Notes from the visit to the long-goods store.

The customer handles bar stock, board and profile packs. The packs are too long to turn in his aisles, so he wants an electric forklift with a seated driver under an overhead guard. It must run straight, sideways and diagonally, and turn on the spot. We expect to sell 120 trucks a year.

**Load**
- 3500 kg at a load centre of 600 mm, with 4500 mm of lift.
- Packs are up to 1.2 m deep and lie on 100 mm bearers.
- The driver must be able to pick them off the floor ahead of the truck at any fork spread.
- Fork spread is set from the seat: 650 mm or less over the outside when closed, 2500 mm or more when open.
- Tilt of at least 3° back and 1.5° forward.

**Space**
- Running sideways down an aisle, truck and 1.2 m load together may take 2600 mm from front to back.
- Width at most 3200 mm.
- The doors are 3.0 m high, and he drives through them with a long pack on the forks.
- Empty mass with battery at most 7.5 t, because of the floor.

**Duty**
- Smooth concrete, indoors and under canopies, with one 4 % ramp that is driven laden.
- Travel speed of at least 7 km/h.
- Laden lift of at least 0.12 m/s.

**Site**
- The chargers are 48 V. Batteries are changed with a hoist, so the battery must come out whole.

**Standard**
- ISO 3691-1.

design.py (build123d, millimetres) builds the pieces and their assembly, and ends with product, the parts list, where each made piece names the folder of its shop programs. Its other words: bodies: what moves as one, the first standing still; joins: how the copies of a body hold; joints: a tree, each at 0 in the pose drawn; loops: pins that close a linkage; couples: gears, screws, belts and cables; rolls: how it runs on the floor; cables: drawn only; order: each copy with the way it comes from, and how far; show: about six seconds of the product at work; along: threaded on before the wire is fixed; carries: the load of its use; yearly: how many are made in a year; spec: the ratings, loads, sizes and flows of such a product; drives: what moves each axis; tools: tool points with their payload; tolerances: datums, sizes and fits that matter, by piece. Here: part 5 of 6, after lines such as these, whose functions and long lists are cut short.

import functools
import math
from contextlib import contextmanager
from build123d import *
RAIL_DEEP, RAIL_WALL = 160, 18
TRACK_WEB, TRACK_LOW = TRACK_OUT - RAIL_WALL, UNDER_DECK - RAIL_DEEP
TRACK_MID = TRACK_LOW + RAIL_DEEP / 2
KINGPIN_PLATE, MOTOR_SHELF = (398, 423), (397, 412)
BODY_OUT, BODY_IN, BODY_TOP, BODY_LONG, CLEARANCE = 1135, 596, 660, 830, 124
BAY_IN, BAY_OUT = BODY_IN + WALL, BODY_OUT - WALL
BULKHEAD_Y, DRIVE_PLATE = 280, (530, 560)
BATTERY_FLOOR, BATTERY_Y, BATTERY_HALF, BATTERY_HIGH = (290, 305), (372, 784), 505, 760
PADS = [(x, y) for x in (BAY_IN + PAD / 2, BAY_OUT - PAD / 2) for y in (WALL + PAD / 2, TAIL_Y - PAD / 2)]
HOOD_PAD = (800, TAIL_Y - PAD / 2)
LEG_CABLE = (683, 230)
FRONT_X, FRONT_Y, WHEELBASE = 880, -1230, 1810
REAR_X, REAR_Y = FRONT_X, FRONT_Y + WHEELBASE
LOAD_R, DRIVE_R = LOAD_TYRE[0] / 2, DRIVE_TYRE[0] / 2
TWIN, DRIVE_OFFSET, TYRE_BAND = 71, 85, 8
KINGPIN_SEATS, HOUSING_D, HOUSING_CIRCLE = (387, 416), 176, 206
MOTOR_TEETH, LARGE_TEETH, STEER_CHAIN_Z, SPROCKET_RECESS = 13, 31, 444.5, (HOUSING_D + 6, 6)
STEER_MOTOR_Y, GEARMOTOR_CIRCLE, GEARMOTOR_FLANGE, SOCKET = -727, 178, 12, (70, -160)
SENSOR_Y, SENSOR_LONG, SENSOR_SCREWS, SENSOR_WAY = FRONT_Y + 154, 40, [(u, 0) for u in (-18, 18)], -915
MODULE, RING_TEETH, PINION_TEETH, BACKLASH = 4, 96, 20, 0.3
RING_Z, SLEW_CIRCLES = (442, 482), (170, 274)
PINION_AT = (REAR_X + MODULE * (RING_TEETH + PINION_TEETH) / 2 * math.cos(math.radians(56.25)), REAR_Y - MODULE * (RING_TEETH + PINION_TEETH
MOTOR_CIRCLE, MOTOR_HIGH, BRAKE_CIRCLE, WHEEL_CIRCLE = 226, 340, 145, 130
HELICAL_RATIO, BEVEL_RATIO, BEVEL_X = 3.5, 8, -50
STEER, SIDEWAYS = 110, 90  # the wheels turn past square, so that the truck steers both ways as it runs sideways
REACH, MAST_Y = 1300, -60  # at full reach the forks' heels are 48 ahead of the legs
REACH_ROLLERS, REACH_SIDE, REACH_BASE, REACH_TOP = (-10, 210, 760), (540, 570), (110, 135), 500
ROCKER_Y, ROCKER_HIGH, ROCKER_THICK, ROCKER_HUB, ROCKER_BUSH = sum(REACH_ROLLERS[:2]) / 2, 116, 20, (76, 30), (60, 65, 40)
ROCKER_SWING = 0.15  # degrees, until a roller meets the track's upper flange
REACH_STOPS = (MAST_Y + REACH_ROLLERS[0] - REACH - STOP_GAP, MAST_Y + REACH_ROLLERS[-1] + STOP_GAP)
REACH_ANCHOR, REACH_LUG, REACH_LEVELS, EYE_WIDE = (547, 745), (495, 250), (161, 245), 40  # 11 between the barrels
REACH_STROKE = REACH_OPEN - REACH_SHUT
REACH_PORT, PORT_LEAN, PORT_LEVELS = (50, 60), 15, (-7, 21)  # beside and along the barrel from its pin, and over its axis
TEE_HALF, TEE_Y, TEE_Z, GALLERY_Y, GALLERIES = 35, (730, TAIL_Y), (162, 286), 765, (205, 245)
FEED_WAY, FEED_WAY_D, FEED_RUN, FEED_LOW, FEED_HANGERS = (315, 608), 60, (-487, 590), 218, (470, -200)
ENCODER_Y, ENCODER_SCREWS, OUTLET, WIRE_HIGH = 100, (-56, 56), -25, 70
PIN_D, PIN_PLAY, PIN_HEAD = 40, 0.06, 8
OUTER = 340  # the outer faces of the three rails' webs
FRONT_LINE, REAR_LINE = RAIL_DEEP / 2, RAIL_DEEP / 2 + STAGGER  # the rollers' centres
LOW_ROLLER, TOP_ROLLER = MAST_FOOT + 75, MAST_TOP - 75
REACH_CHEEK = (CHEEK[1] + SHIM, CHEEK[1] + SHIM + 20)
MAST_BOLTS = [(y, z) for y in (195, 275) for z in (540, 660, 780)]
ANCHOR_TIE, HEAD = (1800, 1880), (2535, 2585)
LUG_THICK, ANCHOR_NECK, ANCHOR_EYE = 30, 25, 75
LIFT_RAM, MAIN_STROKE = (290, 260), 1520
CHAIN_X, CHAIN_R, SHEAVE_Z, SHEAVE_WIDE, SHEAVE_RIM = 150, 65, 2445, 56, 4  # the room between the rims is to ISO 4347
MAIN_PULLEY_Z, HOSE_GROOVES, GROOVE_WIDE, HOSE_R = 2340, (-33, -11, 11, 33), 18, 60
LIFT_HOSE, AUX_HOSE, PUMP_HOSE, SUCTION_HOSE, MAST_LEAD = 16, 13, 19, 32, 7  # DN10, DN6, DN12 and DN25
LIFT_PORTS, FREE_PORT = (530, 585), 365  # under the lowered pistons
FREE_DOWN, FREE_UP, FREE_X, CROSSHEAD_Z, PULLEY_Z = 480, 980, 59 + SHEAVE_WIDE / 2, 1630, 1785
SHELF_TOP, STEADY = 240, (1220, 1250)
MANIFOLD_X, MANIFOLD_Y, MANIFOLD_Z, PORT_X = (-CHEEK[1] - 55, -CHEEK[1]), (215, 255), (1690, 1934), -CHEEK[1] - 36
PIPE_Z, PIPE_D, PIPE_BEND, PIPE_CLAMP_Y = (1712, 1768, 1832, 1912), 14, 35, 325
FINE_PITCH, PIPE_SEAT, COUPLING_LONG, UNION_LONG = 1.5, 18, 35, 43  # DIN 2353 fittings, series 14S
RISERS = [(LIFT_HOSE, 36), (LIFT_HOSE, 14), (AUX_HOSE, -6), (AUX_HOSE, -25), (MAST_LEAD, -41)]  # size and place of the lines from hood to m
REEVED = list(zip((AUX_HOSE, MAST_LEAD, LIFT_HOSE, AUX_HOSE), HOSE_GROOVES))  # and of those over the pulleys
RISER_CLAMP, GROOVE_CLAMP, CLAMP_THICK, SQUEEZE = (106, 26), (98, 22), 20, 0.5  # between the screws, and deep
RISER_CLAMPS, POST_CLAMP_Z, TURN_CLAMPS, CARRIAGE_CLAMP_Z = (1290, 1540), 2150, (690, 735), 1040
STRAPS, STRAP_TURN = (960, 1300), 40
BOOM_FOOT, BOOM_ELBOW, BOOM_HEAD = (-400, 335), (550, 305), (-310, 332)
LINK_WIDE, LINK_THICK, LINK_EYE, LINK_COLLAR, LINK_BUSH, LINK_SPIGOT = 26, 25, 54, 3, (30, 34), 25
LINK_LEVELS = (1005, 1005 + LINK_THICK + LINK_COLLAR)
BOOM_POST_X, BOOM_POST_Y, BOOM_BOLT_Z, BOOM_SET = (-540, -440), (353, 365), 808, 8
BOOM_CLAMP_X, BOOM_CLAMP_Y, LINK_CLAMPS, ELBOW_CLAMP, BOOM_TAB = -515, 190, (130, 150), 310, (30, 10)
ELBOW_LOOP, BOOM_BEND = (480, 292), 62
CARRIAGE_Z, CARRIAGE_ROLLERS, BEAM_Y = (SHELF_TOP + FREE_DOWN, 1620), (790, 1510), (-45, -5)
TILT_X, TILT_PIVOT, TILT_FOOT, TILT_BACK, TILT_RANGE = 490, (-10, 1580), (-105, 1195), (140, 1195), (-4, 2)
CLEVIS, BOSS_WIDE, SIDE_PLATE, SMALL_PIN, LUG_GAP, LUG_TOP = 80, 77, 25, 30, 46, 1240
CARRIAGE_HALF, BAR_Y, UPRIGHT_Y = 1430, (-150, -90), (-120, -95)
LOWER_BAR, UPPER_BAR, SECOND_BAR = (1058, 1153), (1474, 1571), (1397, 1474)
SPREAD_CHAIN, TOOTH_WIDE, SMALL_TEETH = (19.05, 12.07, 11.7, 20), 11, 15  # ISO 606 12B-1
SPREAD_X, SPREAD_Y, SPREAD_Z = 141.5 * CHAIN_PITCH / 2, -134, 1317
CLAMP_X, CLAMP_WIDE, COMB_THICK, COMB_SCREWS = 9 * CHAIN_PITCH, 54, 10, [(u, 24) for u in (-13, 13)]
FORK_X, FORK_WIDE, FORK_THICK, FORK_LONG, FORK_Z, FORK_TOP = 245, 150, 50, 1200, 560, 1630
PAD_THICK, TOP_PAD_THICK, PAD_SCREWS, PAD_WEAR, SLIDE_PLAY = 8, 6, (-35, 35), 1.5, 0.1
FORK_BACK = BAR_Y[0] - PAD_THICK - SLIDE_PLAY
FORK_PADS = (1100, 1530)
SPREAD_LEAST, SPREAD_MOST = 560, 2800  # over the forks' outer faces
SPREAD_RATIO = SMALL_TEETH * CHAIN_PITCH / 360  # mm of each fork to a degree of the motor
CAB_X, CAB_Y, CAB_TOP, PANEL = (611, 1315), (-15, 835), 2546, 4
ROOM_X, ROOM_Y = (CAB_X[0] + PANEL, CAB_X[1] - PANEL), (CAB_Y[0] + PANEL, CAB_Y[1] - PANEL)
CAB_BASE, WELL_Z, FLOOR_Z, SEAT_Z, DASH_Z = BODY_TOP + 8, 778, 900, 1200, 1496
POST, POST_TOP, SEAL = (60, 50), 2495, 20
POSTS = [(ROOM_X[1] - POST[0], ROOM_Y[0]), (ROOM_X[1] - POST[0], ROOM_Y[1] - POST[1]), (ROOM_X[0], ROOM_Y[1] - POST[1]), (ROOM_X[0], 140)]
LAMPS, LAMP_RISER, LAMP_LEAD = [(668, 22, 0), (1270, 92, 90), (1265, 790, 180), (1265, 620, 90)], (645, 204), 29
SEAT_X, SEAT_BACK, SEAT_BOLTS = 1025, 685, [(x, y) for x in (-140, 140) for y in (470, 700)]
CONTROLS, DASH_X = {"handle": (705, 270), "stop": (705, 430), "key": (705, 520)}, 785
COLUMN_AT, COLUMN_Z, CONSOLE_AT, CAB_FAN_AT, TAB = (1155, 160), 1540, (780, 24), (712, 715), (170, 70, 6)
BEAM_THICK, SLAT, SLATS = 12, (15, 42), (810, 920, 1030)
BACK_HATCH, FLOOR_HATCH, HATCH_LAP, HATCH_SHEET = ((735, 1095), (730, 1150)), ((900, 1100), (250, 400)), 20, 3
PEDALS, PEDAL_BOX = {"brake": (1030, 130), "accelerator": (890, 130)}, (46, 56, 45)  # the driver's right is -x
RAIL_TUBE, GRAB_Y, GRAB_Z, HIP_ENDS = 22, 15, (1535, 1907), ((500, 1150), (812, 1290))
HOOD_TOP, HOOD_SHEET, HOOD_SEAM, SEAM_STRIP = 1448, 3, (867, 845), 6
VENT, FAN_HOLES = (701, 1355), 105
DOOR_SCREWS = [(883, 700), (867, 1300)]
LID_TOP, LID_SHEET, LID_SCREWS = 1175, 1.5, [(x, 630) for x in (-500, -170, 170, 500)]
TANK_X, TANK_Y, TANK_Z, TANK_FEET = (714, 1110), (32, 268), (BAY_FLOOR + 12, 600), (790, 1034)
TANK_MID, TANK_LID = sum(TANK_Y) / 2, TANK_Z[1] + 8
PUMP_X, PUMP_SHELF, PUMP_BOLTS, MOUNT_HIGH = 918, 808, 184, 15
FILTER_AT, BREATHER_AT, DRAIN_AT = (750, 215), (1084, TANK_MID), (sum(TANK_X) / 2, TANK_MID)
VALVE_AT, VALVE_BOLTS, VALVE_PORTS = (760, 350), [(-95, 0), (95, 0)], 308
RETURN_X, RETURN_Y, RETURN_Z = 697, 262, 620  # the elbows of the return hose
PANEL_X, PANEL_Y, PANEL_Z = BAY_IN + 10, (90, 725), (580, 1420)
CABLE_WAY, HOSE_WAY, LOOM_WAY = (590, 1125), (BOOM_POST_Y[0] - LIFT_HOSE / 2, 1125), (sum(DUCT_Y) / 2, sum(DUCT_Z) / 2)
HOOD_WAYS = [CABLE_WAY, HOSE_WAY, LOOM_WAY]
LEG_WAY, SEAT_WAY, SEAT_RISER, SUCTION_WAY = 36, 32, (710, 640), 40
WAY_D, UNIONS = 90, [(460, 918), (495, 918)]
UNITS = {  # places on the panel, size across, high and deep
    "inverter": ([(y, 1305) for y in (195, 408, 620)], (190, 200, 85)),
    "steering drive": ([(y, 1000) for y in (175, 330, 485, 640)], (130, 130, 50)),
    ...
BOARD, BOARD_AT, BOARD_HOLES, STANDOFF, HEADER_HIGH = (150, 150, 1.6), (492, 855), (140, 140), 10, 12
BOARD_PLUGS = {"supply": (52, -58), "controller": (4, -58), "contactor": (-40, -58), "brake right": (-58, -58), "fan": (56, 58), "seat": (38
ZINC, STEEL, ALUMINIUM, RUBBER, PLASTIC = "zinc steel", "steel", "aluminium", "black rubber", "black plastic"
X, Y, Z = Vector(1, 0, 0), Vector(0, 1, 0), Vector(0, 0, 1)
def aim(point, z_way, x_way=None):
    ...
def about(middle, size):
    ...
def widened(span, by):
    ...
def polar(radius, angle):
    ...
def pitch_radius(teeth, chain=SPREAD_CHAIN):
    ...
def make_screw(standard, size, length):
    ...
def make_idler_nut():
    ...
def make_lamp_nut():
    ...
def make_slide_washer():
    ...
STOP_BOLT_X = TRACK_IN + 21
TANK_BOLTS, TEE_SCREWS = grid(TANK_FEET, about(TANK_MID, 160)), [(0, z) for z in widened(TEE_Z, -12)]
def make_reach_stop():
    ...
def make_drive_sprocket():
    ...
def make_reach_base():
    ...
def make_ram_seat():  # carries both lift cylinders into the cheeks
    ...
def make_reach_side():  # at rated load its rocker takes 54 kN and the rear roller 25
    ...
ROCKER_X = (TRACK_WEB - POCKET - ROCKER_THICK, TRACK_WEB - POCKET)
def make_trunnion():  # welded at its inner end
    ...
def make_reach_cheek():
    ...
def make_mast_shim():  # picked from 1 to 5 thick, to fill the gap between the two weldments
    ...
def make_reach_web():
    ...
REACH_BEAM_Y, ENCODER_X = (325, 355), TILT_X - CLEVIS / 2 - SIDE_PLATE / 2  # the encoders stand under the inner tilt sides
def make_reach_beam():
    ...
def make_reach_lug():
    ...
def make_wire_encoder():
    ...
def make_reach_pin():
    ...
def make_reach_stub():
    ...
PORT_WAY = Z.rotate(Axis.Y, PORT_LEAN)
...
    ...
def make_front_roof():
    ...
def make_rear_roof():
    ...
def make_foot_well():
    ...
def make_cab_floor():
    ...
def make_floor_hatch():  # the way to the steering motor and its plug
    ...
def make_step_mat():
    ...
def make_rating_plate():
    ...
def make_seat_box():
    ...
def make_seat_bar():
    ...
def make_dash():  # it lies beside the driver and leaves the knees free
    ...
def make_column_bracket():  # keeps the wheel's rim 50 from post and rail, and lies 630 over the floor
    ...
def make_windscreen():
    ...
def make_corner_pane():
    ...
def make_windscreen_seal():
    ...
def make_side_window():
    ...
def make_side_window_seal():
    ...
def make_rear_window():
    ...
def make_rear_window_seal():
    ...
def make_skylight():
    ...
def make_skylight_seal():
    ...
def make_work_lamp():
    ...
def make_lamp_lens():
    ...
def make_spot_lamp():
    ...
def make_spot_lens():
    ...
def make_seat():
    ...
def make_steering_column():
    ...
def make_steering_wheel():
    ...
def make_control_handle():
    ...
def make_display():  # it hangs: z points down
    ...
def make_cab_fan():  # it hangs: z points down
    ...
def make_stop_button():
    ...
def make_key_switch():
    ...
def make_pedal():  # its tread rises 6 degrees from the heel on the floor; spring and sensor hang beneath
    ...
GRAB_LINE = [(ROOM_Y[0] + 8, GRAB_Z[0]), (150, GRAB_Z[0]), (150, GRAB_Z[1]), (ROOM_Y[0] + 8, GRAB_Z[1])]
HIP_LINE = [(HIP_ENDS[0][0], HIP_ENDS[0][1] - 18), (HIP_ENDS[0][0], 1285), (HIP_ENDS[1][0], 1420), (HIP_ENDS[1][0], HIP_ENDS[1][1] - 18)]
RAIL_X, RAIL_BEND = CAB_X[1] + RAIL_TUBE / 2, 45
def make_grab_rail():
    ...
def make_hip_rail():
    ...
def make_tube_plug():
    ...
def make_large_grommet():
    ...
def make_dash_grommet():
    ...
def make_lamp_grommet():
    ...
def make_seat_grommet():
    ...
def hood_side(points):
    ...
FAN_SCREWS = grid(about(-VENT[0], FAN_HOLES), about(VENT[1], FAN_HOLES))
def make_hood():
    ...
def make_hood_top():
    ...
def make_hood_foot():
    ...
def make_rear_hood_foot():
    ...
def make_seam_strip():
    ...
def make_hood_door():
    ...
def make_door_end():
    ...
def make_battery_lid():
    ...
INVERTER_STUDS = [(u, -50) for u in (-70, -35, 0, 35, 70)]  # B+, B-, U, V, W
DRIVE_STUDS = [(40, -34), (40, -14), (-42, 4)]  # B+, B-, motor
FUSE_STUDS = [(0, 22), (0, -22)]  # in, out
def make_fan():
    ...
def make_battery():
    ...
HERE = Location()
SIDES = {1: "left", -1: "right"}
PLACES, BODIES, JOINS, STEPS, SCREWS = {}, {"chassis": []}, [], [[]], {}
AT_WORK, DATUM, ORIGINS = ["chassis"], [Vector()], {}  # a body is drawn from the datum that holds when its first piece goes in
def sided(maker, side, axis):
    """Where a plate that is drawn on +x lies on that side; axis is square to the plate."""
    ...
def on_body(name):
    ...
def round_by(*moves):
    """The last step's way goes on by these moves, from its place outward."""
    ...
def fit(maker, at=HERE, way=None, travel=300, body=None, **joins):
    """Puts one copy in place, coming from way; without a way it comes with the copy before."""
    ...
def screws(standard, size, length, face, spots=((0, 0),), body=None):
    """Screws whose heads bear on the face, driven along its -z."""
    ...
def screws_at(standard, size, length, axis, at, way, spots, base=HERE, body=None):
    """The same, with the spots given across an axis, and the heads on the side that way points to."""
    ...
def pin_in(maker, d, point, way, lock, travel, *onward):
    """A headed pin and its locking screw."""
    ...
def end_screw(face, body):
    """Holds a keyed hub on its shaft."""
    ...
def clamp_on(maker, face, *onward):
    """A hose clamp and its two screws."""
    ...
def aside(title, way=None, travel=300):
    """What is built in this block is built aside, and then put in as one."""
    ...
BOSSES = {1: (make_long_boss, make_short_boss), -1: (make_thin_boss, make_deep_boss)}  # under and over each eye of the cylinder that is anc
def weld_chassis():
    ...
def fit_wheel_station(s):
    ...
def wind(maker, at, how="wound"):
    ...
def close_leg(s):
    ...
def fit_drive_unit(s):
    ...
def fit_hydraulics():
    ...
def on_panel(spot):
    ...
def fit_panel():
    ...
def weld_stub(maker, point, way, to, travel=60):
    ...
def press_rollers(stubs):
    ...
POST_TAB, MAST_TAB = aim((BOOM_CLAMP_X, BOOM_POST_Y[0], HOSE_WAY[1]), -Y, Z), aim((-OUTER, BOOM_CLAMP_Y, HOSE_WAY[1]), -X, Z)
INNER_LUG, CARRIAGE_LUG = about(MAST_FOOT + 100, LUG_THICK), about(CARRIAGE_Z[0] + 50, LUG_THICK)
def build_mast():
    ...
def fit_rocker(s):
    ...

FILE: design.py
def build_reach_carriage():
    on_body("reach carriage")
    base = fit(make_reach_base)
    cheeks, sides, seats = [], [], []
    for s in SIDES:
        cheeks.append(fit(make_reach_cheek, sided(make_reach_cheek, s, "x"), Z, weld=base))
        low, high = BOSSES[-s]
        fit(low, Pos(s * REACH_LUG[0], REACH_LUG[1], REACH_BASE[1]), Z, weld=base)
        web = fit(make_reach_web, sided(make_reach_web, s, "y"), Z, weld=[base, cheeks[-1]])
        lug = fit(make_reach_lug, sided(make_reach_lug, s, "z"), X * s, weld=[web, cheeks[-1]])
        fit(high, aim((s * REACH_LUG[0], REACH_LUG[1], BATTERY_FLOOR[0]), -Z), X * s, weld=lug)
        sides.append(fit(make_reach_side, sided(make_reach_side, s, "x"), X * s, weld=[base, web, lug]))
        fit(make_trunnion, aim((s * REACH_SIDE[1], ROCKER_Y, TRACK_MID), X * s), X * s, 60, weld=sides[-1])
        seats.append(weld_stub(make_reach_stub, (s * REACH_SIDE[1], REACH_ROLLERS[-1], TRACK_MID), X * s, sides[-1]))
    fit(make_ram_seat, HERE, Z, 800, weld=[base, *cheeks])
    fit(make_reach_beam, HERE, Z, weld=cheeks + sides)
    press_rollers(seats)
    for s in SIDES:
        fit_rocker(s)
    for s in SIDES:  # the left one measures the forks' height, the right one the reach
        seat = Pos(s * ENCODER_X, ENCODER_Y, BATTERY_FLOOR[1])
        fit(make_wire_encoder, seat, Z)
        screws("ISO4762", 6, 16, seat * Pos(0, 0, 5), [(0, v) for v in ENCODER_SCREWS])


def on_chain(s):
    """The left fork takes the lower run and the right one the upper; z points into the chain's loop."""
    return Location((s * CLAMP_X, 0, SPREAD_Z - s * pitch_radius(SMALL_TEETH)), (0, 90 - 90 * s, 0))


def build_fork(s):
    on_body(f"fork {SIDES[s]}")
    at = Pos(s * FORK_X, 0, 0)
    fork = fit(make_fork, at)
    fit(make_upper_hook, at, Y, weld=fork)
    fit(make_lower_hook, at, Y, weld=fork)
    fit(make_chain_clamp, on_chain(s), Y, weld=fork)
    spots = [(u, 0) for u in PAD_SCREWS]
    for z, maker, thick in zip(FORK_PADS, (make_fork_pad, make_top_fork_pad), (PAD_THICK, TOP_PAD_THICK)):
        seat = at * aim((0, FORK_BACK, z), Y, X)
        fit(maker, seat, X, 150)
        screws("ISO10642", 6, 16, seat * Pos(0, 0, thick - PAD_WEAR), spots)
    for point, way, deep, length in (((0, sum(BAR_Y) / 2, HOOK_ROOF), Z, HOOK_TOP - HOOK_ROOF, 45), ((0, HOOK_LIP, LIP_PAD), Y, HOOK_BACK - HOOK_LIP, 25)):
        seat = at * aim(point, way, X)
        fit(make_hook_pad, seat * Pos(0, 0, -PAD_THICK), X, 250)
        screws("ISO10642", 6, length, seat * Pos(0, 0, deep), spots)


def build_wide_carriage():
    on_body("wide carriage")
    lower = fit(make_lower_bar)
    uprights = {(maker, s): fit(maker, sided(maker, s, "y"), Z, weld=lower) for maker in (make_inner_upright, make_upright) for s in SIDES}
    idler = fit(make_idler_upright, HERE, Z, weld=lower)
    motor = fit(make_motor_upright, sided(make_motor_upright, -1, "y"), Z, weld=lower)
    second = fit(make_second_bar, HERE, Z, weld=[*uprights.values(), idler, motor])
    upper = fit(make_upper_bar, HERE, Z, weld=second)
    fit(make_centre_plate, HERE, -Y, weld=[lower, upper])
    cheeks, bosses = [], []
    for s in SIDES:
        cheeks.append(fit(make_tilt_cheek, sided(make_tilt_cheek, s, "x"), Y, weld=[second, upper, uprights[make_inner_upright, s]]))
        bosses.append(fit(make_tilt_boss, aim((s * TILT_X, *TILT_PIVOT), X), X * s, 100, weld=cheeks[-1]))
        for x in (s * TILT_X - LUG_GAP / 2 - SIDE_PLATE, s * TILT_X + LUG_GAP / 2):
            fit(make_tilt_lug, Pos(x, 0, 0), Y, weld=[lower, second, uprights[make_inner_upright, s]])
    fit(make_cap_plate, HERE, Z, weld=cheeks)
    fit(make_motor_guard, HERE, Y, weld=motor)
    for x in (-350, -750, -1150):
        fit(make_hose_clip, Pos(x, 0, 0), Y, weld=lower)
    for s, boss in zip(SIDES, bosses):
        for k in SIDES:
            fit(make_tilt_bush, aim((s * TILT_X, *TILT_PIVOT), X * k), X * k, 50, press=boss)
    for s in SIDES:
        with aside(f"fork {SIDES[s]}", X * s, 1350):
            build_fork(s)
    on_body("wide carriage")
    for z in FORK_STOPS:
        screws_at("ISO4762", 16, 25, "y", BAR_Y[0], -1, [(s * STOP_X, z) for s in SIDES])
    flange = aim((-SPREAD_X, UPRIGHT_Y[1], SPREAD_Z), -Y, -X)
    fit(make_spread_motor, flange, Y, 250)
    fit(make_spread_motor_shaft, flange, body="spread sprocket")
    screws_at("ISO4762", 12, 35, "z", -16, -1, MOTOR_BOLTS, flange)
    fit(make_drive_sprocket, aim((-SPREAD_X, SPREAD_Y, SPREAD_Z), -Y, -X), -Y, 60, "spread sprocket")
    end_screw(flange * Pos(0, 0, SPREAD_HUB), "spread sprocket")
    seat = aim((SPREAD_X, SPREAD_Y, SPREAD_Z), -Y, X)
    fit(make_idler_sleeve, seat, -Y, 60)
    with aside("idler", -Y, 60):
        sprocket = fit(make_idler_sprocket, seat, body="idler sprocket")
        fit(make_idler_bush, seat, -Y, 40, "idler sprocket", press=sprocket)
    fit(make_idler_washer, seat * Pos(0, 0, IDLER_FRONT), -Y, 40)
    screws("ISO4017", 16, 80, seat * Pos(0, 0, IDLER_FRONT + IDLER_WASHER))
    behind = aim((SPREAD_X, UPRIGHT_Y[1], SPREAD_Z), Y)
    fit(make_idler_washer, behind, Y, 40)
    fit(make_idler_nut, behind * Pos(0, 0, IDLER_WASHER), Y, 40)
    wind(make_spread_chain, aim((-SPREAD_X, SPREAD_Y, SPREAD_Z), -Y, X))
    for s in SIDES:
        fit(make_chain_comb, on_chain(s), Z * s, 15, f"fork {SIDES[s]}")
        round_by(Y * 300)
        screws_at("ISO10642", 8, 25, "y", SPREAD_Y + COMB_THICK / 2, 1, COMB_SCREWS, on_chain(s), f"fork {SIDES[s]}")
    for s in SIDES:
        fit(make_sprocket_cover, sided(make_sprocket_cover, s, "z"), -Y, 100)
        screws_at("ISO4017", 8, 20, "x", s * (CARRIAGE_HALF + 6), s, COVER_BOLTS)


def reach_line(s):
    """The pins of the reach cylinder that is anchored on that side."""
    z = REACH_LEVELS[s > 0]
    return Vector(s * REACH_ANCHOR[0], REACH_ANCHOR[1], z), Vector(-s * REACH_LUG[0], MAST_Y + REACH_LUG[1], z)


def on_reach_ram(s):
    anchor, lug = reach_line(s)
    return aim(anchor, lug - anchor, Z.cross(lug - anchor))


def fit_lifting_gear():
    with aside("reach tee", -Y, 450):
        fit(make_reach_tee)
        for z in GALLERIES:
            for spot, way in (((0, TEE_Y[0]), -Y), ((TEE_HALF, GALLERY_Y), X), ((-TEE_HALF, GALLERY_Y), -X)):
                fit(make_stud_coupling, aim((*spot, z), way, Z.cross(way)), way, 30)
    screws_at("ISO4762", 8, 75, "y", TEE_Y[0], -1, TEE_SCREWS)
    for s in SIDES:
        anchor, at = reach_line(s)[0], on_reach_ram(s)
        fit(make_reach_barrel, at, -Y, 500, f"reach barrel {SIDES[s]}")
        fit(make_reach_rod, at, body=f"reach rod {SIDES[s]}")
        on_body("chassis")
        pin_in(make_reach_pin, PIN_D, (anchor.X, anchor.Y, BATTERY_FLOOR[1]), Z, -Y, 200)
    DATUM[0] = Y * MAST_Y
    with aside("lifting gear", -Y, 2400):
        with aside("reach carriage"):
            build_reach_carriage()
        with aside("mast", Z, 750):
            build_mast()
        on_body("reach carriage")
        for s in SIDES:
            fit(make_mast_shim, sided(make_mast_shim, s, "x"), Y, 200)
            screws_at("ISO4017", 20, 45, "x", s * REACH_CHEEK[1], s, MAST_BOLTS)
            screws_at("ISO10642", 12, 80, "z", REACH_BASE[0], -1, [(s * LIFT_RAM[0], LIFT_RAM[1])])
        with aside("wide carriage", -Y, 400):
            build_wide_carriage()
        for s in SIDES:
            on_body("lift carriage")
            pin_in(make_tilt_pin, PIN_D, (s * (OUTER_SIDE + SIDE_PLATE), *TILT_PIVOT), X * s, -Z, 150)
            at = aim((s * TILT_X, *TILT_BACK), -Y, Z)
            fit(make_tilt_barrel, at, Y, 350, f"tilt barrel {SIDES[s]}")
            fit(make_tilt_rod, at, body=f"tilt rod {SIDES[s]}")
            pin_in(make_barrel_pin, SMALL_PIN, (s * (OUTER_SIDE + SIDE_PLATE), *TILT_BACK), X * s, Z, 150)
            on_body("wide carriage")
            pin_in(make_rod_pin, SMALL_PIN, (s * (TILT_X - LUG_GAP / 2 - SIDE_PLATE), *TILT_FOOT), -X * s, Z, 105)
    DATUM[0] = Vector()
    for s in SIDES:
        on_body("reach carriage")
        pin_in(make_reach_pin, PIN_D, (s * REACH_LUG[0], REACH_LUG[1], BATTERY_FLOOR[1]), Z, -Y, 200)
        on_body("chassis")
        fit(make_reach_stop, Location((s * STOP_BOLT_X, REACH_STOPS[0], TRACK_LOW + RAIL_WALL), (0, 0, 90 - 90 * s)), -Y, 100)
        screws_at("ISO4017", 12, 45, "z", TRACK_LOW, -1, [(s * STOP_BOLT_X, REACH_STOPS[0])])


def on_link(level):
    """x runs from the link's own pivot to the elbow."""
    return aim(LINK_ENDS[level] + Z * LINK_LEVELS[level], Z, Vector(BOOM_ELBOW) - LINK_ENDS[level])


def link_clamps(level):
    """The faces of a link's two clamps. Near the elbow they look apart, so that the lines have room for their loop."""
    edge, way = LINK_WIDE / 2, (1, -1)[level]
    spots = ((LINK_CLAMPS[level], edge - BOOM_TAB[1], -Y), (LINK_LONG[level] - ELBOW_CLAMP, way * edge, Y * way))
    return [on_link(level) * aim((u, v, HOSE_WAY[1] - LINK_LEVELS[level]), normal, Z) for u, v, normal in spots]


def fit_boom():
    with aside("boom post", Z):
        post = fit(make_boom_post)
        table = fit(make_boom_table, HERE, -Y, weld=post)
        fit(make_boom_stub, Pos(*BOOM_FOOT, boom_seat(0)[1]), Z, 60, weld=table)
        clamp_on(make_riser_clamp, POST_TAB)
    round_by(Y * 600)
    face = BOOM_POST_Y[0] - 12
    for x, z in BOOM_BOLTS:
        fit(make_slide_washer, aim((x, face, z), -Y), -Y, 40)
    screws_at("ISO4017", 12, 25, "y", face - 2.5, -1, BOOM_BOLTS)
    for level, (link_maker, tab_maker) in enumerate(((make_rear_link, make_clamp_tab), (make_front_link, make_short_clamp_tab))):
        on_body(link_maker.title.lower())
        at = on_link(level)
        with aside(AT_WORK[0], Z, 200):
            link = fit(link_maker, at)
            for face in link_clamps(level):
                fit(tab_maker, face, Z, weld=link)
            if level == 0:
                fit(make_boom_stub, at * Pos(LINK_LONG[0], 0, LINK_THICK), Z, 60, weld=link)
            for u in (0, LINK_LONG[level])[:level + 1]:
                fit(make_link_bush, at * Pos(u, 0), Z, 40, press=link)
            for face in link_clamps(level):
                clamp_on(make_riser_clamp, face)
        round_by(Y * 600)
    for spot, level, body in ((BOOM_FOOT, 0, "chassis"), (BOOM_ELBOW, 1, "rear link"), (BOOM_HEAD, 1, "reach carriage")):
        end_screw(Pos(*spot, boom_seat(level)[1] + STUB_LONG), body)
    on_body("chassis")


def out_of_cab(point):
    """The way of a small piece from the cab's middle, and there from the door."""
    middle = Vector(1000, 380, 2050)
    inward = Vector(middle.X - point.X, middle.Y - point.Y).normalized() * 70
    round_by(inward, Z * (middle.Z - point.Z), Vector(middle.X - point.X, middle.Y - point.Y) - inward, X * 700)

def build_cab():
    base = fit(make_cab_base)
    posts = [fit(maker, Pos(*spot), Z, weld=base) for maker, spot in zip([make_door_post] + [make_cab_post] * 3, POSTS)]
    with aside("seat box", Z, 1900):
        box = fit(make_seat_box, weld=[base, posts[1], posts[2]])
        for _, y in SEAT_BOLTS[:2]:
            fit(make_seat_bar, Pos(SEAT_X, y), -Z, 600, weld=box)
    well = fit(make_foot_well, HERE, Z, 1900, weld=[box, posts[0]])
    floor = fit(make_cab_floor, HERE, Z, 1700, weld=[well, box, posts[3]])
    dash = fit(make_dash, HERE, Z, 1100, weld=posts[3])
    bracket = fit(make_column_bracket, HERE, Z, 1100, weld=posts[0])
    beams = [fit(make_roof_beam, Pos(x, 0, 0), Z, weld=pair) for x, pair in ((ROOM_X[0], posts[2:]), (ROOM_X[1] - BEAM_THICK, posts[:2]))]
    for y in CROSS_BEAMS:
        fit(make_cross_beam, Pos(0, y, min(roof_at(edge)[0] for edge in about(y, SLAT[0])) - PANEL - 0.1), Z, weld=beams)
    fit(make_roof_tab, Pos(*CAB_FAN_AT, POST_TOP), Z, weld=beams[0])
    inner = fit(make_cab_inner_side, HERE, -X, weld=[posts[2], posts[3], base, dash, floor, beams[0]])
    door = fit(make_cab_door_side, HERE, X, weld=[posts[0], posts[1], base, well, box, beams[1]])
    front = fit(make_cab_front, HERE, -Y, weld=[inner, door, base, dash, bracket])
    back = fit(make_cab_back, HERE, Y, weld=[inner, door, base])
    fit(make_roof_tab, Pos(*CONSOLE_AT, POST_TOP), Z, weld=front)
    roofs = [fit(make_front_roof, HERE, Z, weld=[inner, door, front])]
    roofs.append(fit(make_rear_roof, HERE, Z, weld=[inner, door, back, roofs[0]]))
    for x in SLATS:
        fit(make_guard_slat, Pos(x, 0, 0), Z, weld=roofs)
    rails = [fit(make_hip_rail, HERE, X, weld=door), fit(make_grab_rail, HERE, X)]
    screws_at("ISO7380", 8, 30, "x", CAB_X[1] + RAIL_TUBE, 1, GRAB_SCREWS)
    for rail, line in zip(rails, (HIP_LINE, GRAB_LINE)):
        for end, inward in (line[:2], line[:-3:-1]):
            way = Vector(0, *end) - Vector(0, *inward)
            fit(make_tube_plug, aim((RAIL_X, *end), way), way, 30, press=rail)
    for y in (575, 705):
        fit(make_rating_plate, Pos(0, y, 0), X, 50, glue=door)
    fit(make_step_mat, HERE, Z, 20, glue=well)
    round_by(-Y * 10, Z * 600, X * 300)
    fit(make_large_grommet, aim((CAB_X[0] + PANEL / 2, *LOOM_WAY), X), -X, 30, snap=inner)
    fit(make_dash_grommet, Pos(*LAMP_RISER, DASH_Z - 3), Z, 30, snap=dash)
    out_of_cab(Vector(*LAMP_RISER, DASH_Z))
    fit(make_seat_grommet, Pos(*SEAT_RISER, SEAT_Z - 3), Z, 100, snap=box)
    round_by(X * 900)
    for seal_maker, pane_maker, way, panels in ((make_windscreen_seal, make_windscreen, -X - Y, [front, inner]), (make_side_window_seal, make_side_window, -X, [inner]), (make_rear_window_seal, make_rear_window, Y, [back])):
        seal = fit(seal_maker, HERE, way, 200, glue=panels)  # an H profile bedded in sealant, drawn without its grooves
        fit(pane_maker, HERE, -Y if pane_maker is make_windscreen else way, 200, glue=seal)
    fit(make_corner_pane, HERE, -X, 200, glue=["Windscreen seal-1", "Windscreen-1"])
    for maker, bed in ((make_skylight_seal, roofs), (make_skylight, "Skylight seal-1")):
        fit(maker, HERE, -Z, 450, glue=bed)
        round_by(X * 900)
    for lamp, (body, lens) in zip(LAMPS, [(make_work_lamp, make_lamp_lens)] * 3 + [(make_spot_lamp, make_spot_lens)]):
        at = on_roof(*lamp)
        fit(make_lamp_grommet, at * Pos(0, LAMP_LEAD, -PANEL / 2), Plane(at).z_dir, 30, snap=roofs[lamp[1] > ROOM_MID])
        fit(body, at, Plane(at).z_dir, 100)
        fit(lens, at)
        fit(make_lamp_nut, at * aim((0, 0, -PANEL), -Z), -Plane(at).z_dir, 20)
        out_of_cab(at.position)
    for maker, spot in ((make_display, CONSOLE_AT), (make_cab_fan, CAB_FAN_AT)):
        at = Location((*spot, POST_TOP), (0, 180, 0))
        fit(maker, at, -Z, 20)
        out_of_cab(at.position)
        screws("ISO7380", 6, 12, at * Pos(0, 0, 5), [(u, 0) for u in CONTROL_SCREWS])
        round_by(-Z * 300, Y * (380 - spot[1]), X * 900)


def fit_controls():
    fit(make_seat, Pos(SEAT_X, 0, 0), Z * 0.2 + X, 600)
    screws("ISO4017", 8, 25, Pos(SEAT_X, 0, SEAT_Z + 6), SEAT_BOLTS)
    on_dash = zip((make_control_handle, make_stop_button, make_key_switch), [Pos(*spot, DASH_Z) for spot in CONTROLS.values()])
    for maker, at in [(make_steering_column, Location((*COLUMN_AT, COLUMN_Z), (0, 0, 90))), *on_dash, *[(make_pedal, Pos(*spot, FLOOR_Z)) for spot in PEDALS.values()]]:
        fit(maker, at, Z, 90 if maker is make_pedal else 20)
        if maker is make_steering_column:
            fit(make_steering_wheel, at, body="steering wheel")
        way_out = (Z * 40, Y * 170, X * 800) if maker is make_pedal else (Z * 450, Y * (380 - at.position.Y), X * 900)
        round_by(*way_out)
        screws("ISO7380", 6, 12, at * Pos(0, 0, 5), [(u, 0) for u in CONTROL_SCREWS])
        round_by(*way_out)
    fit(make_seat_grommet, Pos(*PADS[0], FLOOR_Z - 3), Z, 130, snap="Cab floor-1")  # for the pedals' leads
    round_by(X * 100, Y * 200, X * 800)
    fit(make_floor_hatch, HERE, Z, 130)
    round_by(-Y * 60, X * 800)
    screws("ISO7380", 6, 10, Pos(0, 0, FLOOR_Z + HATCH_SHEET), FLOOR_HATCH_SCREWS)
    round_by(Z * 115, -Y * 60, X * 800)
    fit(make_back_hatch, HERE, Y, 50)
    screws_at("ISO7380", 6, 10, "y", CAB_Y[1] + HATCH_SHEET, 1, BACK_HATCH_SCREWS)


def fit_hoods():
    with aside("hood", Z, 850):
        hood = fit(make_hood)
        fit(make_hood_top, HERE, Z, weld=hood)
        for (x, y), shift, way in zip(PADS, (0, BODY_LONG - 2 * HOOD_SHEET - SEAM_STRIP), (Y, -Y)):
            fit(make_hood_foot, Pos(-x, y, BODY_TOP), -Z, weld=hood)
            fit(make_seam_strip, Pos(0, shift, 0), way, 100, weld=hood)
        fit(make_rear_hood_foot, Pos(-HOOD_PAD[0], HOOD_PAD[1], BODY_TOP), -Z, weld=hood)
        for way in HOOD_WAYS:
            fit(make_large_grommet, aim((-BODY_IN - HOOD_SHEET / 2, *way), X), X, 30, snap=hood)
        seat = aim((-VENT[0], HOOD_SHEET, VENT[1]), Y, X)
        fit(make_fan, seat, Y, 100)
        screws_at("ISO7380", 4, 12, "y", 0, -1, FAN_SCREWS)
    screws("ISO4017", 12, 25, Pos(0, 0, BODY_TOP + 6), hood_side(PADS[:2] + [HOOD_PAD]))
    round_by(Z * 15, -Y * 25, -X * 600)
    with aside("hood door", -X, 220):
        door = fit(make_hood_door)
        for shift, way in ((0, -Y), (BODY_LONG - HOOD_SHEET, Y)):
            fit(make_door_end, Pos(0, shift, 0), way, weld=door)
    round_by(Y * 120, -X * 600)
    for y, way in ((0, -1), (BODY_LONG, 1)):
        screws_at("ISO7380", 6, 10, "y", y, way, hood_side(DOOR_SCREWS))
    fit(make_battery, Pos(0, 0, BATTERY_FLOOR[1]), Z, 400, rests="Battery floor-1")
    round_by(Y * 600)
    fit(make_battery_lid, HERE, Z, 130)
    round_by(Y * 600)
    screws_at("ISO4017", 8, 16, "y", BODY_LONG + LID_SHEET, 1, LID_SCREWS)


@functools.cache
def assemble():
    weld_chassis()
    fit_panel()
    for s in SIDES:
        fit_wheel_station(s)
        close_leg(s)
        fit_drive_unit(s)
    fit_hydraulics()
    fit_lifting_gear()
    fit_boom()
    with aside("cab", Z, 400):
        build_cab()
    screws("ISO4762", 12, 25, Pos(0, 0, CAB_BASE), PADS)
    round_by(Z * 1350, X * 800)
    fit_controls()
    fit_hoods()


def copies(maker):
    assemble()
    return [at * maker() for at in PLACES[maker.title]]


def screw_copies(title):
    assemble()
    return [at * make_screw(*SCREWS[title]) for at in PLACES[title]]


# ---------------------------------------------------------------- Axes

JOINTS, COUPLES, LOOPS, DRIVES = [], [], [], []


def joint(name, kind, on, moves, at, axis, **more):
    JOINTS.append({"name": name, "type": kind, "on": on, "moves": moves, "at": list(Vector(at) + ORIGINS[moves]), "axis": list(Vector(axis).normalized()), **more})


def drive(name, by, rated, peak, speed, **more):
    DRIVES.append({"joint": name, "by": by, "rated": rated, "peak": peak, "speed": speed, "brake": True, **more})


def couple(follows, leader, between=None, **more):
    COUPLES.append({"follows": follows, "drive": leader, **({"between": between} if between else {}), **more})


def running_gear():
    for n, (s, side) in enumerate(SIDES.items(), 1):
        front, rear, traction = f"front steering {side}", f"rear steering {side}", f"traction {side}"
        joint(front, "hinge", "chassis", f"wheel fork {side}", (s * FRONT_X, FRONT_Y, KINGPIN_SEATS[1]), Z, range=[-STEER, STEER])
        joint(f"front steering shaft {side}", "hinge", "chassis", f"front steering shaft {side}", (s * FRONT_X, STEER_MOTOR_Y, MOTOR_SHELF[1]), Z)
        couple(f"front steering shaft {side}", front, [f"Motor sprocket-{n}", f"Steering sprocket-{n}"], ratio=LARGE_TEETH / MOTOR_TEETH, belt=f"Steering chain-{n}")
        drive(front, [f"Front steering motor-{n}", f"Front steering shaft-{n}"], 850, 1300, 45)
        for k in SIDES:
            wheel = f"load wheel {side} {'outer' if k == s else 'inner'}"
            joint(wheel, "hinge", f"wheel fork {side}", wheel, (s * FRONT_X + k * TWIN, FRONT_Y, LOAD_R), X)
        joint(rear, "hinge", "chassis", f"drive unit {side}", (s * REAR_X, REAR_Y, RING_Z[1] + 24), Z, range=[-STEER, STEER])
        joint(f"rear pinion {side}", "hinge", "chassis", f"rear pinion {side}", (s * PINION_AT[0], PINION_AT[1], DRIVE_PLATE[1]), Z)
        couple(f"rear pinion {side}", rear, [f"Steering pinion-{n}", f"Ring gear-{n}"], ratio=-RING_TEETH / PINION_TEETH)
        drive(rear, [f"Rear steering motor-{n}", f"Rear steering shaft-{n}"], 1250, 2500, 45)
        joint(traction, "hinge", f"drive unit {side}", f"drive wheel {side}", (s * (REAR_X + DRIVE_OFFSET), REAR_Y, DRIVE_R), X)
        joint(f"rotor {side}", "hinge", "chassis", f"rotor {side}", (s * REAR_X, REAR_Y, DRIVE_PLATE[1] + 150), Z)
        joint(f"layshaft {side}", "hinge", f"drive unit {side}", f"layshaft {side}", (s * (REAR_X + BEVEL_X), REAR_Y, 330), Z)
        couple(f"layshaft {side}", traction, [f"Gearbox layshaft-{n}", f"Gearbox output-{n}"], ratio=s * BEVEL_RATIO, unit=True)
        couple(f"rotor {side}", f"layshaft {side}", [f"Gearbox input-{n}", f"Gearbox layshaft-{n}"], ratio=-HELICAL_RATIO, unit=True)
        drive(traction, [f"Traction motor-{n}", f"Traction rotor-{n}"], 700, 2100, 627, **{"with": rear})
    joint("steering wheel", "hinge", "chassis", "steering wheel", (*COLUMN_AT, COLUMN_Z + 50), Z)


def lifting_gear():
    joint("reach", "slide", "chassis", "reach carriage", (0, 0, TRACK_MID), -Y, range=[0, REACH])
    joint("lift", "slide", "reach carriage", "middle frame", (0, REAR_LINE, TOP_ROLLER), Z, range=[0, MAIN_STROKE])
    joint("inner lift", "slide", "middle frame", "inner frame", (0, FRONT_LINE, TOP_ROLLER), Z, range=[0, MAIN_STROKE])
    couple("inner lift", "lift", ratio=1, cable=True)
    joint("free lift", "slide", "inner frame", "lift carriage", (0, FRONT_LINE, sum(CARRIAGE_ROLLERS) / 2), Z, range=[-FREE_DOWN, FREE_UP])
    joint("crosshead", "slide", "inner frame", "crosshead", (0, FRONT_LINE, CROSSHEAD_Z), Z, range=[-FREE_DOWN / 2, FREE_UP / 2])
    couple("crosshead", "free lift", ratio=0.5, cable=True)
    joint("hose pulley", "hinge", "crosshead", "hose pulley", (0, FRONT_LINE, PULLEY_Z), X)
    joint("main hose pulley", "hinge", "middle frame", "main hose pulley", (0, LIFT_RAM[1], MAIN_PULLEY_Z), X)
    joint("tilt", "hinge", "lift carriage", "wide carriage", (0, *TILT_PIVOT), X, range=list(TILT_RANGE))
    spread = [SPREAD_LEAST / 2 - FORK_WIDE / 2 - FORK_X, SPREAD_MOST / 2 - FORK_WIDE / 2 - FORK_X]
    for n, (s, side) in enumerate(SIDES.items(), 1):
        anchor, lug = reach_line(s)
        joint(f"reach barrel {side}", "hinge", "chassis", f"reach barrel {side}", anchor, Z)
        joint(f"reach rod {side}", "slide", f"reach barrel {side}", f"reach rod {side}", anchor, lug - anchor, range=[0, round(REACH_STROKE, 2)])
        LOOPS.append({"between": [f"reach rod {side}", "reach carriage"], "at": list(lug), "axis": list(Z)})
        joint(f"rocker {side}", "hinge", "reach carriage", f"rocker {side}", (s * ROCKER_X[1], ROCKER_Y, TRACK_MID), X, range=[-ROCKER_SWING, ROCKER_SWING])
        joint(f"main sheave {side}", "hinge", "middle frame", f"main sheave {side}", (s * CHAIN_X, LIFT_RAM[1], SHEAVE_Z), X)
        joint(f"free sheave {side}", "hinge", "crosshead", f"free sheave {side}", (s * FREE_X, FRONT_LINE, CROSSHEAD_Z), X)
        joint(f"tilt barrel {side}", "hinge", "lift carriage", f"tilt barrel {side}", (s * TILT_X, *TILT_BACK), X)
        joint(f"tilt rod {side}", "slide", f"tilt barrel {side}", f"tilt rod {side}", (s * TILT_X, *TILT_BACK), -Y, range=[round(tilt_length(a) - tilt_length(0), 2) for a in TILT_RANGE[::-1]])
        LOOPS.append({"between": [f"tilt rod {side}", "wide carriage"], "at": [s * TILT_X, MAST_Y + TILT_FOOT[0], TILT_FOOT[1]], "axis": list(X)})
        joint(f"fork {side}", "slide", "wide carriage", f"fork {side}", (s * FORK_X, BAR_Y[0], SPREAD_Z), X * s, range=spread)
    joint("boom foot", "hinge", "chassis", "rear link", (*BOOM_FOOT, LINK_LEVELS[0] + LINK_THICK / 2), Z)
    joint("boom elbow", "hinge", "rear link", "front link", (*BOOM_ELBOW, LINK_LEVELS[1] + LINK_THICK / 2), Z)
    LOOPS.append({"between": ["front link", "reach carriage"], "at": list(LINK_ENDS[1] + Z * (LINK_LEVELS[1] + LINK_THICK / 2)), "axis": list(Z)})
    joint("spread", "hinge", "wide carriage", "spread sprocket", (-SPREAD_X, SPREAD_Y, SPREAD_Z), -Y, range=[mm / SPREAD_RATIO for mm in spread])
    joint("idler sprocket", "hinge", "wide carriage", "idler sprocket", (SPREAD_X, SPREAD_Y, SPREAD_Z), -Y)
    for n, side in enumerate(SIDES.values(), 1):
        couple(f"fork {side}", "spread", [f"Chain comb-{n}", "Drive sprocket-1"], ratio=SPREAD_RATIO, belt="Spread chain-1")
    couple("idler sprocket", "spread", ["Idler sprocket-1", "Drive sprocket-1"], belt="Spread chain-1")
    # Less friction, at 185 bar and at the relief valve's 200; reach and spread at their own reliefs. Laden, the free lift rises at 150 bar and 15 of line loss,
    # and only then the frames, at 168 and the 10 of their bias valve.
    # Reach, lift and tilt have two cylinders each, and the ratings are the pair's; one is named
    # These five have no brake: the closed valve holds them
    drive("reach", ["Reach barrel-1", "Reach rod-1"], 24000, 27000, 130)
    drive("lift", ["Lift barrel-1", "Lift rod-1"], 103000, 112000, 125)
    drive("free lift", ["Free lift barrel-1", "Free lift rod-1"], 55000, 59500, 250)
    drive("tilt", ["Tilt barrel-1", "Tilt rod-1"], 42000, 45500, 2)
    drive("spread", ["Spread motor-1", "Spread motor shaft-1"], 275, 300, 100)


# ---------------------------------------------------------------- Chains, hoses and cables

CABLES = []
RED, AMBER, LEAD = "red rubber", "orange rubber", "dark grey plastic"


def cable(d, finish, *way, bend=None):
    """Runs straight from corner to corner, and round each at three diameters; it curves through an Axis in its direction.
    A name puts what follows on that body, and a number is the radius of the corners that follow."""
    body, radius, corners, turns = "chassis", bend or 3.1 * d, [], []
    for item in way:
        if isinstance(item, str):
            body = item
        elif isinstance(item, (int, float)):
            radius = item
        else:
            spot, turn = (item.position, item.direction) if isinstance(item, Axis) else (Vector(item), radius)
            corners.append((body, spot + ORIGINS[body]))
            turns.append(turn)
    headings = [(b - a).normalized() for (_, a), (_, b) in zip(corners, corners[1:])]
    points = [(*corners[0], headings[0])]
    for (body, corner), turn, before, after in zip(corners[1:], turns[1:], headings, headings[1:]):
        if isinstance(turn, Vector):
            points.append((body, corner, turn))
        else:
            reach = turn * math.tan(math.radians(before.get_angle(after)) / 2)
            points += [(body, corner - before * reach, before), (body, corner + after * reach, after)]
    points.append((*corners[-1], headings[-1]))
    points = [p for p, following in zip(points, points[1:]) if (following[1] - p[1]).dot(p[2]) > 2] + points[-1:]
    CABLES.append({"d": d, "finish": finish, "through": [[body, [round(v, 2) for v in at], [round(v, 4) for v in heading]] for body, at, heading in points]})


def leaf_chains():
    for s in SIDES:
        x, top = s * CHAIN_X, SHEAVE_Z + CHAIN_R
        front, rear = about(LIFT_RAM[1], 2 * CHAIN_R)
        cable(20, "blackened steel", "reach carriage", (x, rear, ANCHOR_TIE[1] + ANCHOR_EYE), "middle frame", (x, rear, top), (x, front, top), "inner frame", (x, front, INNER_LUG[1] + ANCHOR_EYE), bend=CHAIN_R)
        x, top = s * FREE_X, CROSSHEAD_Z + CHAIN_R
        front, rear = about(FRONT_LINE, 2 * CHAIN_R)
        cable(20, "#77797c steel", "inner frame", (x, rear, STEADY[1] + ANCHOR_EYE), "crosshead", (x, rear, top), (x, front, top), "lift carriage", (x, front, CARRIAGE_LUG[1] + ANCHOR_EYE), bend=CHAIN_R)


def riser(k):
    """The k-th line from the hood's grommet over the boom and up the right rail. It is clamped on both sides of each pivot, and flexes only there."""
    d, u = RISERS[k]
    z, y, rail, gathered = HOSE_WAY[1] + u, FRONT_LINE + u, -OUTER - d / 2, HOSE_WAY[1] + 0.82 * u

    def held(way, *faces):
        ways = [Plane(face).y_dir * math.copysign(1, Plane(face).y_dir.dot(way)) for face in faces]
        return [Axis((face * Pos(u, 0, d / 2)).position + ahead * v, ahead) for face, ahead in zip(faces, ways) for v in about(0, CLAMP_THICK)]

    def curve(centre, sense, *angles):
        return [Axis(Vector(*centre, z) + polar(BOOM_BEND, math.radians(a)), polar(sense, math.radians(a + 90))) for a in angles]

    return [(-BAY_IN, HOSE_WAY[0], gathered), Axis((-BODY_IN + 6, HOSE_WAY[0], gathered), X), *held(X, POST_TAB),
            "rear link", *held(X, *link_clamps(0)), *curve(ELBOW_LOOP, -1, 90, 45),
            "front link", *curve(ELBOW_LOOP, -1, -45, -90), *held(-X, *link_clamps(1)[::-1]),
            "reach carriage", *curve((rail + BOOM_BEND, BOOM_HEAD[1] - BOOM_BEND), 1, 135, 180), *held(-Y, MAST_TAB),
            BOOM_BEND, (rail, y, z), 3.1 * d, (rail, y, RISER_CLAMPS[1] + 35), (PORT_X, y, RISER_CLAMPS[1] + 105)]


def over_mast(k, z, low=None):
    """The line in the k-th groove, from the rear of the outer frame over both pulleys to the valve on the lift carriage. Each run ends in a clamp."""
    d, x = REEVED[k]
    radius, bend = HOSE_R + (d - LIFT_HOSE) / 2, 3.1 * d
    (front, rear), (ahead, behind) = about(LIFT_RAM[1], 2 * radius), about(FRONT_LINE, 2 * radius)
    (inside, outside), beam, bulge = widened((RAIL_DEEP, RAIL_DEEP + 20), d / 2), BEAM_Y[1] + d / 2, RAIL_DEEP + 44
    main = [(x, PIPE_LINE[-1][1], z), (x, rear, POST_CLAMP_Z - 60), "middle frame", radius, (x, rear, MAIN_PULLEY_Z + radius), (x, front, MAIN_PULLEY_Z + radius),
            "inner frame", bend, (x, outside, TURN_CLAMPS[0] + 20), (x, outside, TURN_CLAMPS[0] - 25), (x, bulge + 2 * (low is None), TURN_CLAMPS[0] - 75)]
    if low is None:
        return main + [(x, bulge + 2, FREE_PORT), (x, FRONT_LINE + 54, FREE_PORT)]
    up = -x if d == AUX_HOSE else x  # the two hoses change grooves, which gives their turns room
    return main + [(x, bulge, low), (up, inside, low), (up, inside, TURN_CLAMPS[1] + 30), "crosshead", radius, (up, behind, PULLEY_Z + radius), (up, ahead, PULLEY_Z + radius),
                   "lift carriage", bend, (up, beam, CARRIAGE_CLAMP_Z + 25), (up, beam, 980), (up, -79, 980), (up, -79, 740)]


def to_wide_carriage(x):
    """Up from the valve; this length flexes as the forks tilt."""
    return [(x, -98, 740), Axis((x, -98, 800), Z), "wide carriage", Axis((x, -82, LOWER_BAR[0] - 10), Z)]


def power_pack_hoses():  # each has 50 of straight at both ends, for its crimped fittings
    valve_top, pump, x, outlet = DRIVE_PLATE[1] + 95, PUMP_SHELF + MOUNT_HIGH - 135, -748, PUMP_SHELF - 103
    cable(SUCTION_HOSE, RUBBER, (-PUMP_X, TANK_MID, pump), (-PUMP_X, TANK_MID, TANK_Z[0] + 50))
    cable(PUMP_HOSE, RUBBER, (50 - PUMP_X, TANK_MID, outlet), 70, (x, TANK_MID, outlet), 79, (x, TANK_MID, 880), (x, VALVE_PORTS, 880), (x, VALVE_PORTS, valve_top))
    inlet, low = 2 * TANK_MID - FILTER_AT[1], RETURN_Z - 150
    cable(PUMP_HOSE, RUBBER, (-RETURN_X, RETURN_Y, RETURN_Z - 10), (-RETURN_X, RETURN_Y, low), (-RETURN_X, inlet, low), (-RETURN_X, inlet, RETURN_Z), bend=(RETURN_Y - inlet) / 2)


def reach_hoses():  # DN12 to the tee, which stand still; from there DN10 to each barrel, bowed so that it may swing. 42 l/min make 5.5 and 4.5 m/s
    x, y = FEED_RUN
    for k, (gallery, port) in enumerate(zip(GALLERIES, PORT_LEVELS)):
        off, low = about(0, 26)[k], FEED_LOW + PUMP_HOSE * (k + 0.5)
        cable(PUMP_HOSE, RUBBER, (82 - VALVE_AT[0], FEED_WAY[0], FEED_WAY[1] + off), (x + off, 330, FEED_WAY[1] + off), (x + off, 330, low), (x, FEED_HANGERS[0] - 20, low),
              (x, y, low), (FEED_HANGERS[1] + 25, y, low), (0, y, gallery), (0, TEE_Y[0] - COUPLING_LONG, gallery))
        for s in SIDES:
            mouth, lean = Vector(-s * REACH_PORT[0], port, REACH_PORT[1]), Vector(-s * PORT_WAY.X, 0, PORT_WAY.Z)
            start, (end, ferrule) = Vector(s * (TEE_HALF + COUPLING_LONG), GALLERY_Y, gallery), ((on_reach_ram(s) * Pos(mouth + lean * out)).position for out in (0, 40))
            cable(LIFT_HOSE, RUBBER, start, Axis(start + X * s * 30, X * s), Axis((s * 265, 690, (gallery + end.Z) / 2), (s * 250, 0, end.Z - gallery)),
                  f"reach barrel {SIDES[s]}", Axis(ferrule, end - ferrule), end)


def mast_hoses():  # thermoplastic mast hose, SAE 100R18, 210 bar, which bends to 51 in DN10 and 32 in DN6
    for k, z in enumerate(PIPE_Z):  # main lift and free lift from one section; tilt or spread, out and back
        loop, x = riser(k), 20 * k - 831
        cable(RISERS[k][0], RUBBER, (x, VALVE_PORTS, DRIVE_PLATE[1] + 95), (x, VALVE_PORTS, 960), (x, *loop[0][1:]), *loop[1:], (*loop[-1][:2], z), (PORT_X, MANIFOLD_Y[0] - COUPLING_LONG, z))
    ends, ram, (cross, feed) = [(PIPE_LINE[-1][0] + UNION_LONG, PIPE_LINE[-1][1], z) for z in PIPE_Z], LIFT_RAM[1] + 38, LIFT_PORTS
    strapped = Vector(-LIFT_RAM[0], LIFT_RAM[1]) + polar(38 + LIFT_HOSE / 2, math.radians(STRAP_TURN))
    cable(LIFT_HOSE, RUBBER, "reach carriage", ends[0], (-165, *ends[0][1:]), strapped + Z * (STRAPS[1] + 60), strapped + Z * (STRAPS[0] - 30),
          (-LIFT_RAM[0], 352, 840), (-LIFT_RAM[0], 352, feed), (-LIFT_RAM[0], ram, feed))
    cable(LIFT_HOSE, RUBBER, "reach carriage", (-LIFT_RAM[0], ram, cross), (-LIFT_RAM[0], 352, cross), (LIFT_RAM[0], 352, cross), (LIFT_RAM[0], ram, cross))
    for end, k, low in zip(ends[1:], (2, 3, 0), (None, 480, 540)):
        cable(REEVED[k][0], RUBBER, "reach carriage", end, *over_mast(k, end[2], low))
    for k, (port, z) in enumerate(TILT_PORTS):
        for s in SIDES:
            (x, high), y = UNIONS[k], 30 + 45 * k
            cable(10, RUBBER, "lift carriage", (s * TILT_PORT_X, port, z), (s * (300 + 25 * k), port, z), (s * x, -104, 800), (s * x, -104, high), (s * x, y, high), (s * TILT_X, y, 1060),
                  f"tilt barrel {SIDES[s]}", (s * TILT_X, y, TILT_BACK[1] - 37))
        x, z, y = -54 + 65 * k, 1105 + 25 * k, -50 + 30 * k
        cable(10, RUBBER, "lift carriage", *to_wide_carriage(x), (x, -82, z), (-1250, -82, z), (-SPREAD_X, y, z + 60), (-SPREAD_X, y, SPREAD_Z - 40))


def stud(name, k=0, u=0, v=18):
    """A terminal on a unit of the panel; without u and v, its socket."""
    places, size = UNITS[name]
    return Vector(-PANEL_X - size[2], places[k][0] - u, places[k][1] + v)

def plug(name):
    return (on_panel(BOARD_AT) * Pos(*BOARD_PLUGS[name], STANDOFF + BOARD[2] + HEADER_HIGH)).position


def out_to(x, point):
    return Vector(x, point.Y, point.Z)


def bridge(d, finish, a, b, x):
    cable(d, finish, a, out_to(x, a), out_to(x, b), b)


def lugs(d, finish, first, *way):
    """A lead whose lugs lie flat on a stud at each end."""
    cable(d, finish, first - X * d / 2, *way[:-1], way[-1] - X * d / 2)


def through(way, start, x, dy, dz, end):
    """From a terminal out to x, and from there through one of the hood's ways as far as end."""
    y, z = way[0] + dy, way[1] + dz
    return [start, out_to(x, start), (x, y, z), (end, y, z)]


def to_cab(*way):
    """The same through the duct, in front of the battery."""
    return through(LOOM_WAY, *way)


def to_seat(start, x, dy, dz, du, dv, high):
    """The same, and on up through the seat box, at du and dv from the middle of its grommet."""
    spot = (SEAT_RISER[0] + du, SEAT_RISER[1] + dv)
    return [*to_cab(start, x, dy, dz, spot[0]), (*spot, LOOM_WAY[1] + dz), (*spot, high)]


def under_dash(name, du=0, dv=0, drop=0):
    return Vector(CONTROLS[name][0] + du, CONTROLS[name][1] + dv, DASH_Z - drop)


def power_cables():
    fuse, contactor, steering, control = ([stud(name, 0, *spot) for spot in FUSE_STUDS] for name in ("main fuse", "contactor", "steering fuse", "control fuse"))
    live, switched = contactor[::-1]
    inverters = [[stud("inverter", k, *spot) for spot in INVERTER_STUDS] for k in range(3)]
    for dy, finish, x, end in ((11, RED, -750, fuse[0]), (-11, RUBBER, -790, inverters[1][1])):
        cable(20, finish, *through(CABLE_WAY, end, x, dy, -22, -470))
    lugs(20, RED, fuse[1], live)
    lugs(20, RED, switched, (-700, 560, 960), (-721, 515, 1130), inverters[1][0])
    for pole, finish, x, z in ((0, RED, -735, 1395), (1, RUBBER, -755, 1375)):
        for a, b in zip(inverters, inverters[1:]):
            cable(16, finish, a[pole] - X * 8, (x, a[pole].Y, z), (x, b[pole].Y, z), b[pole] - X * 8)
    pump, motor = PUMP_SHELF + MOUNT_HIGH + 295, DRIVE_PLATE[1] + MOTOR_HIGH - 85
    for k, u in enumerate((35, 0, -35)):
        start, x, y = inverters[0][2 + k], -PUMP_X + u, TANK_MID + 124
        cable(14, AMBER, start, out_to(x, start), (x, y, start.Z - 15), (x, y, pump))
        start, x, y = inverters[2][4 - k], -REAR_X + u, REAR_Y - 117
        cable(14, AMBER, start, out_to(x, start), (x, y, 1100), (x, y, motor))
        way = to_cab(inverters[1][2 + k], -765, 16 * (1 - k), 24, REAR_X - u)
        cable(14, AMBER, *way[:2], (-765, 415 - 20 * k, 1130), *way[2:], (REAR_X - u, REAR_Y - 128, motor - 20))  # passes behind the mast's hoses
    plus, minus, outputs = ([stud("steering drive", k, *spot) for k in range(4)] for spot in DRIVE_STUDS)
    lugs(12, RED, inverters[1][0], (-718, 476, 1205), steering[0])
    lugs(12, RED, steering[1], (-700, 462, 1060), (-700, 450, 1000), plus[2])
    lugs(12, RUBBER, inverters[0][1], (-720, 220, 1190), (-695, 150, 1040), minus[0])
    for finish, bus in ((RED, plus), (RUBBER, minus)):
        lugs(12, finish, bus[0], bus[3])
    socket = MOTOR_SHELF[1] + SOCKET[1]
    leg = lambda s: [(s * LEG_CABLE[0], 130, LEG_CABLE[1]), (s * LEG_CABLE[0], -150, LEG_CABLE[1]), (s * FRONT_X, -560, socket), (s * FRONT_X, STEER_MOTOR_Y + SOCKET[0], socket)]
    socket_z = DRIVE_PLATE[1] - SOCKET[1]
    rear = lambda s: [(s * PINION_AT[0], 276, socket_z), (s * PINION_AT[0], PINION_AT[1] - SOCKET[0], socket_z)]
    cable(12, AMBER, outputs[0], out_to(-720, outputs[0]), (-720, 245, 900), (-680, 228, 760), (-665, 228, 560), (-665, 228, 400), *leg(-1))
    cable(12, AMBER, outputs[1], out_to(-725, outputs[1]), (-725, 276, 940), (-725, 276, socket_z), *rear(-1))
    cable(12, AMBER, *to_cab(outputs[2], -742, -14, 7, 720), (720, 220, socket_z), (720, 220, 560), *leg(1))
    cable(12, AMBER, *to_cab(outputs[3], -725, 0, 7, 770), (850, 276, socket_z), *rear(1))
    for x in (FRONT_X, -FRONT_X):  # the tooth sensor's lead joins the motor's plug
        high, beside = KINGPIN_PLATE[1] + 16, STEER_MOTOR_Y + 62
        cable(5, LEAD, (x, SENSOR_Y + SENSOR_LONG / 2, high), (x, SENSOR_WAY, high), (x, SENSOR_WAY, socket), (x + 90, STEER_MOTOR_Y - 62, socket), (x + 90, beside, socket), (x + 24, beside, socket))
    lugs(6, RED, live, (-691, 580, 795), (-672, 545, 765), control[0])
    keyed = stud("converter", 0, -25, -20)
    for start, x, dy, du, dv, drop in ((control[1], -683, 5, -4, -7, 50), (keyed, -706, -14, 4, -7, 40)):  # to the key, and back
        cable(6, RED, *to_seat(start, x, dy, -19, du, dv, DASH_Z - drop), under_dash("key", 1.5 * du, 0, drop), under_dash("key", 1.5 * du))
    lugs(6, RED, keyed, (-692, 345, 925), stud("steering drive", 1))
    bridge(6, RUBBER, minus[1], stud("converter", 0, 25, -20), -712)
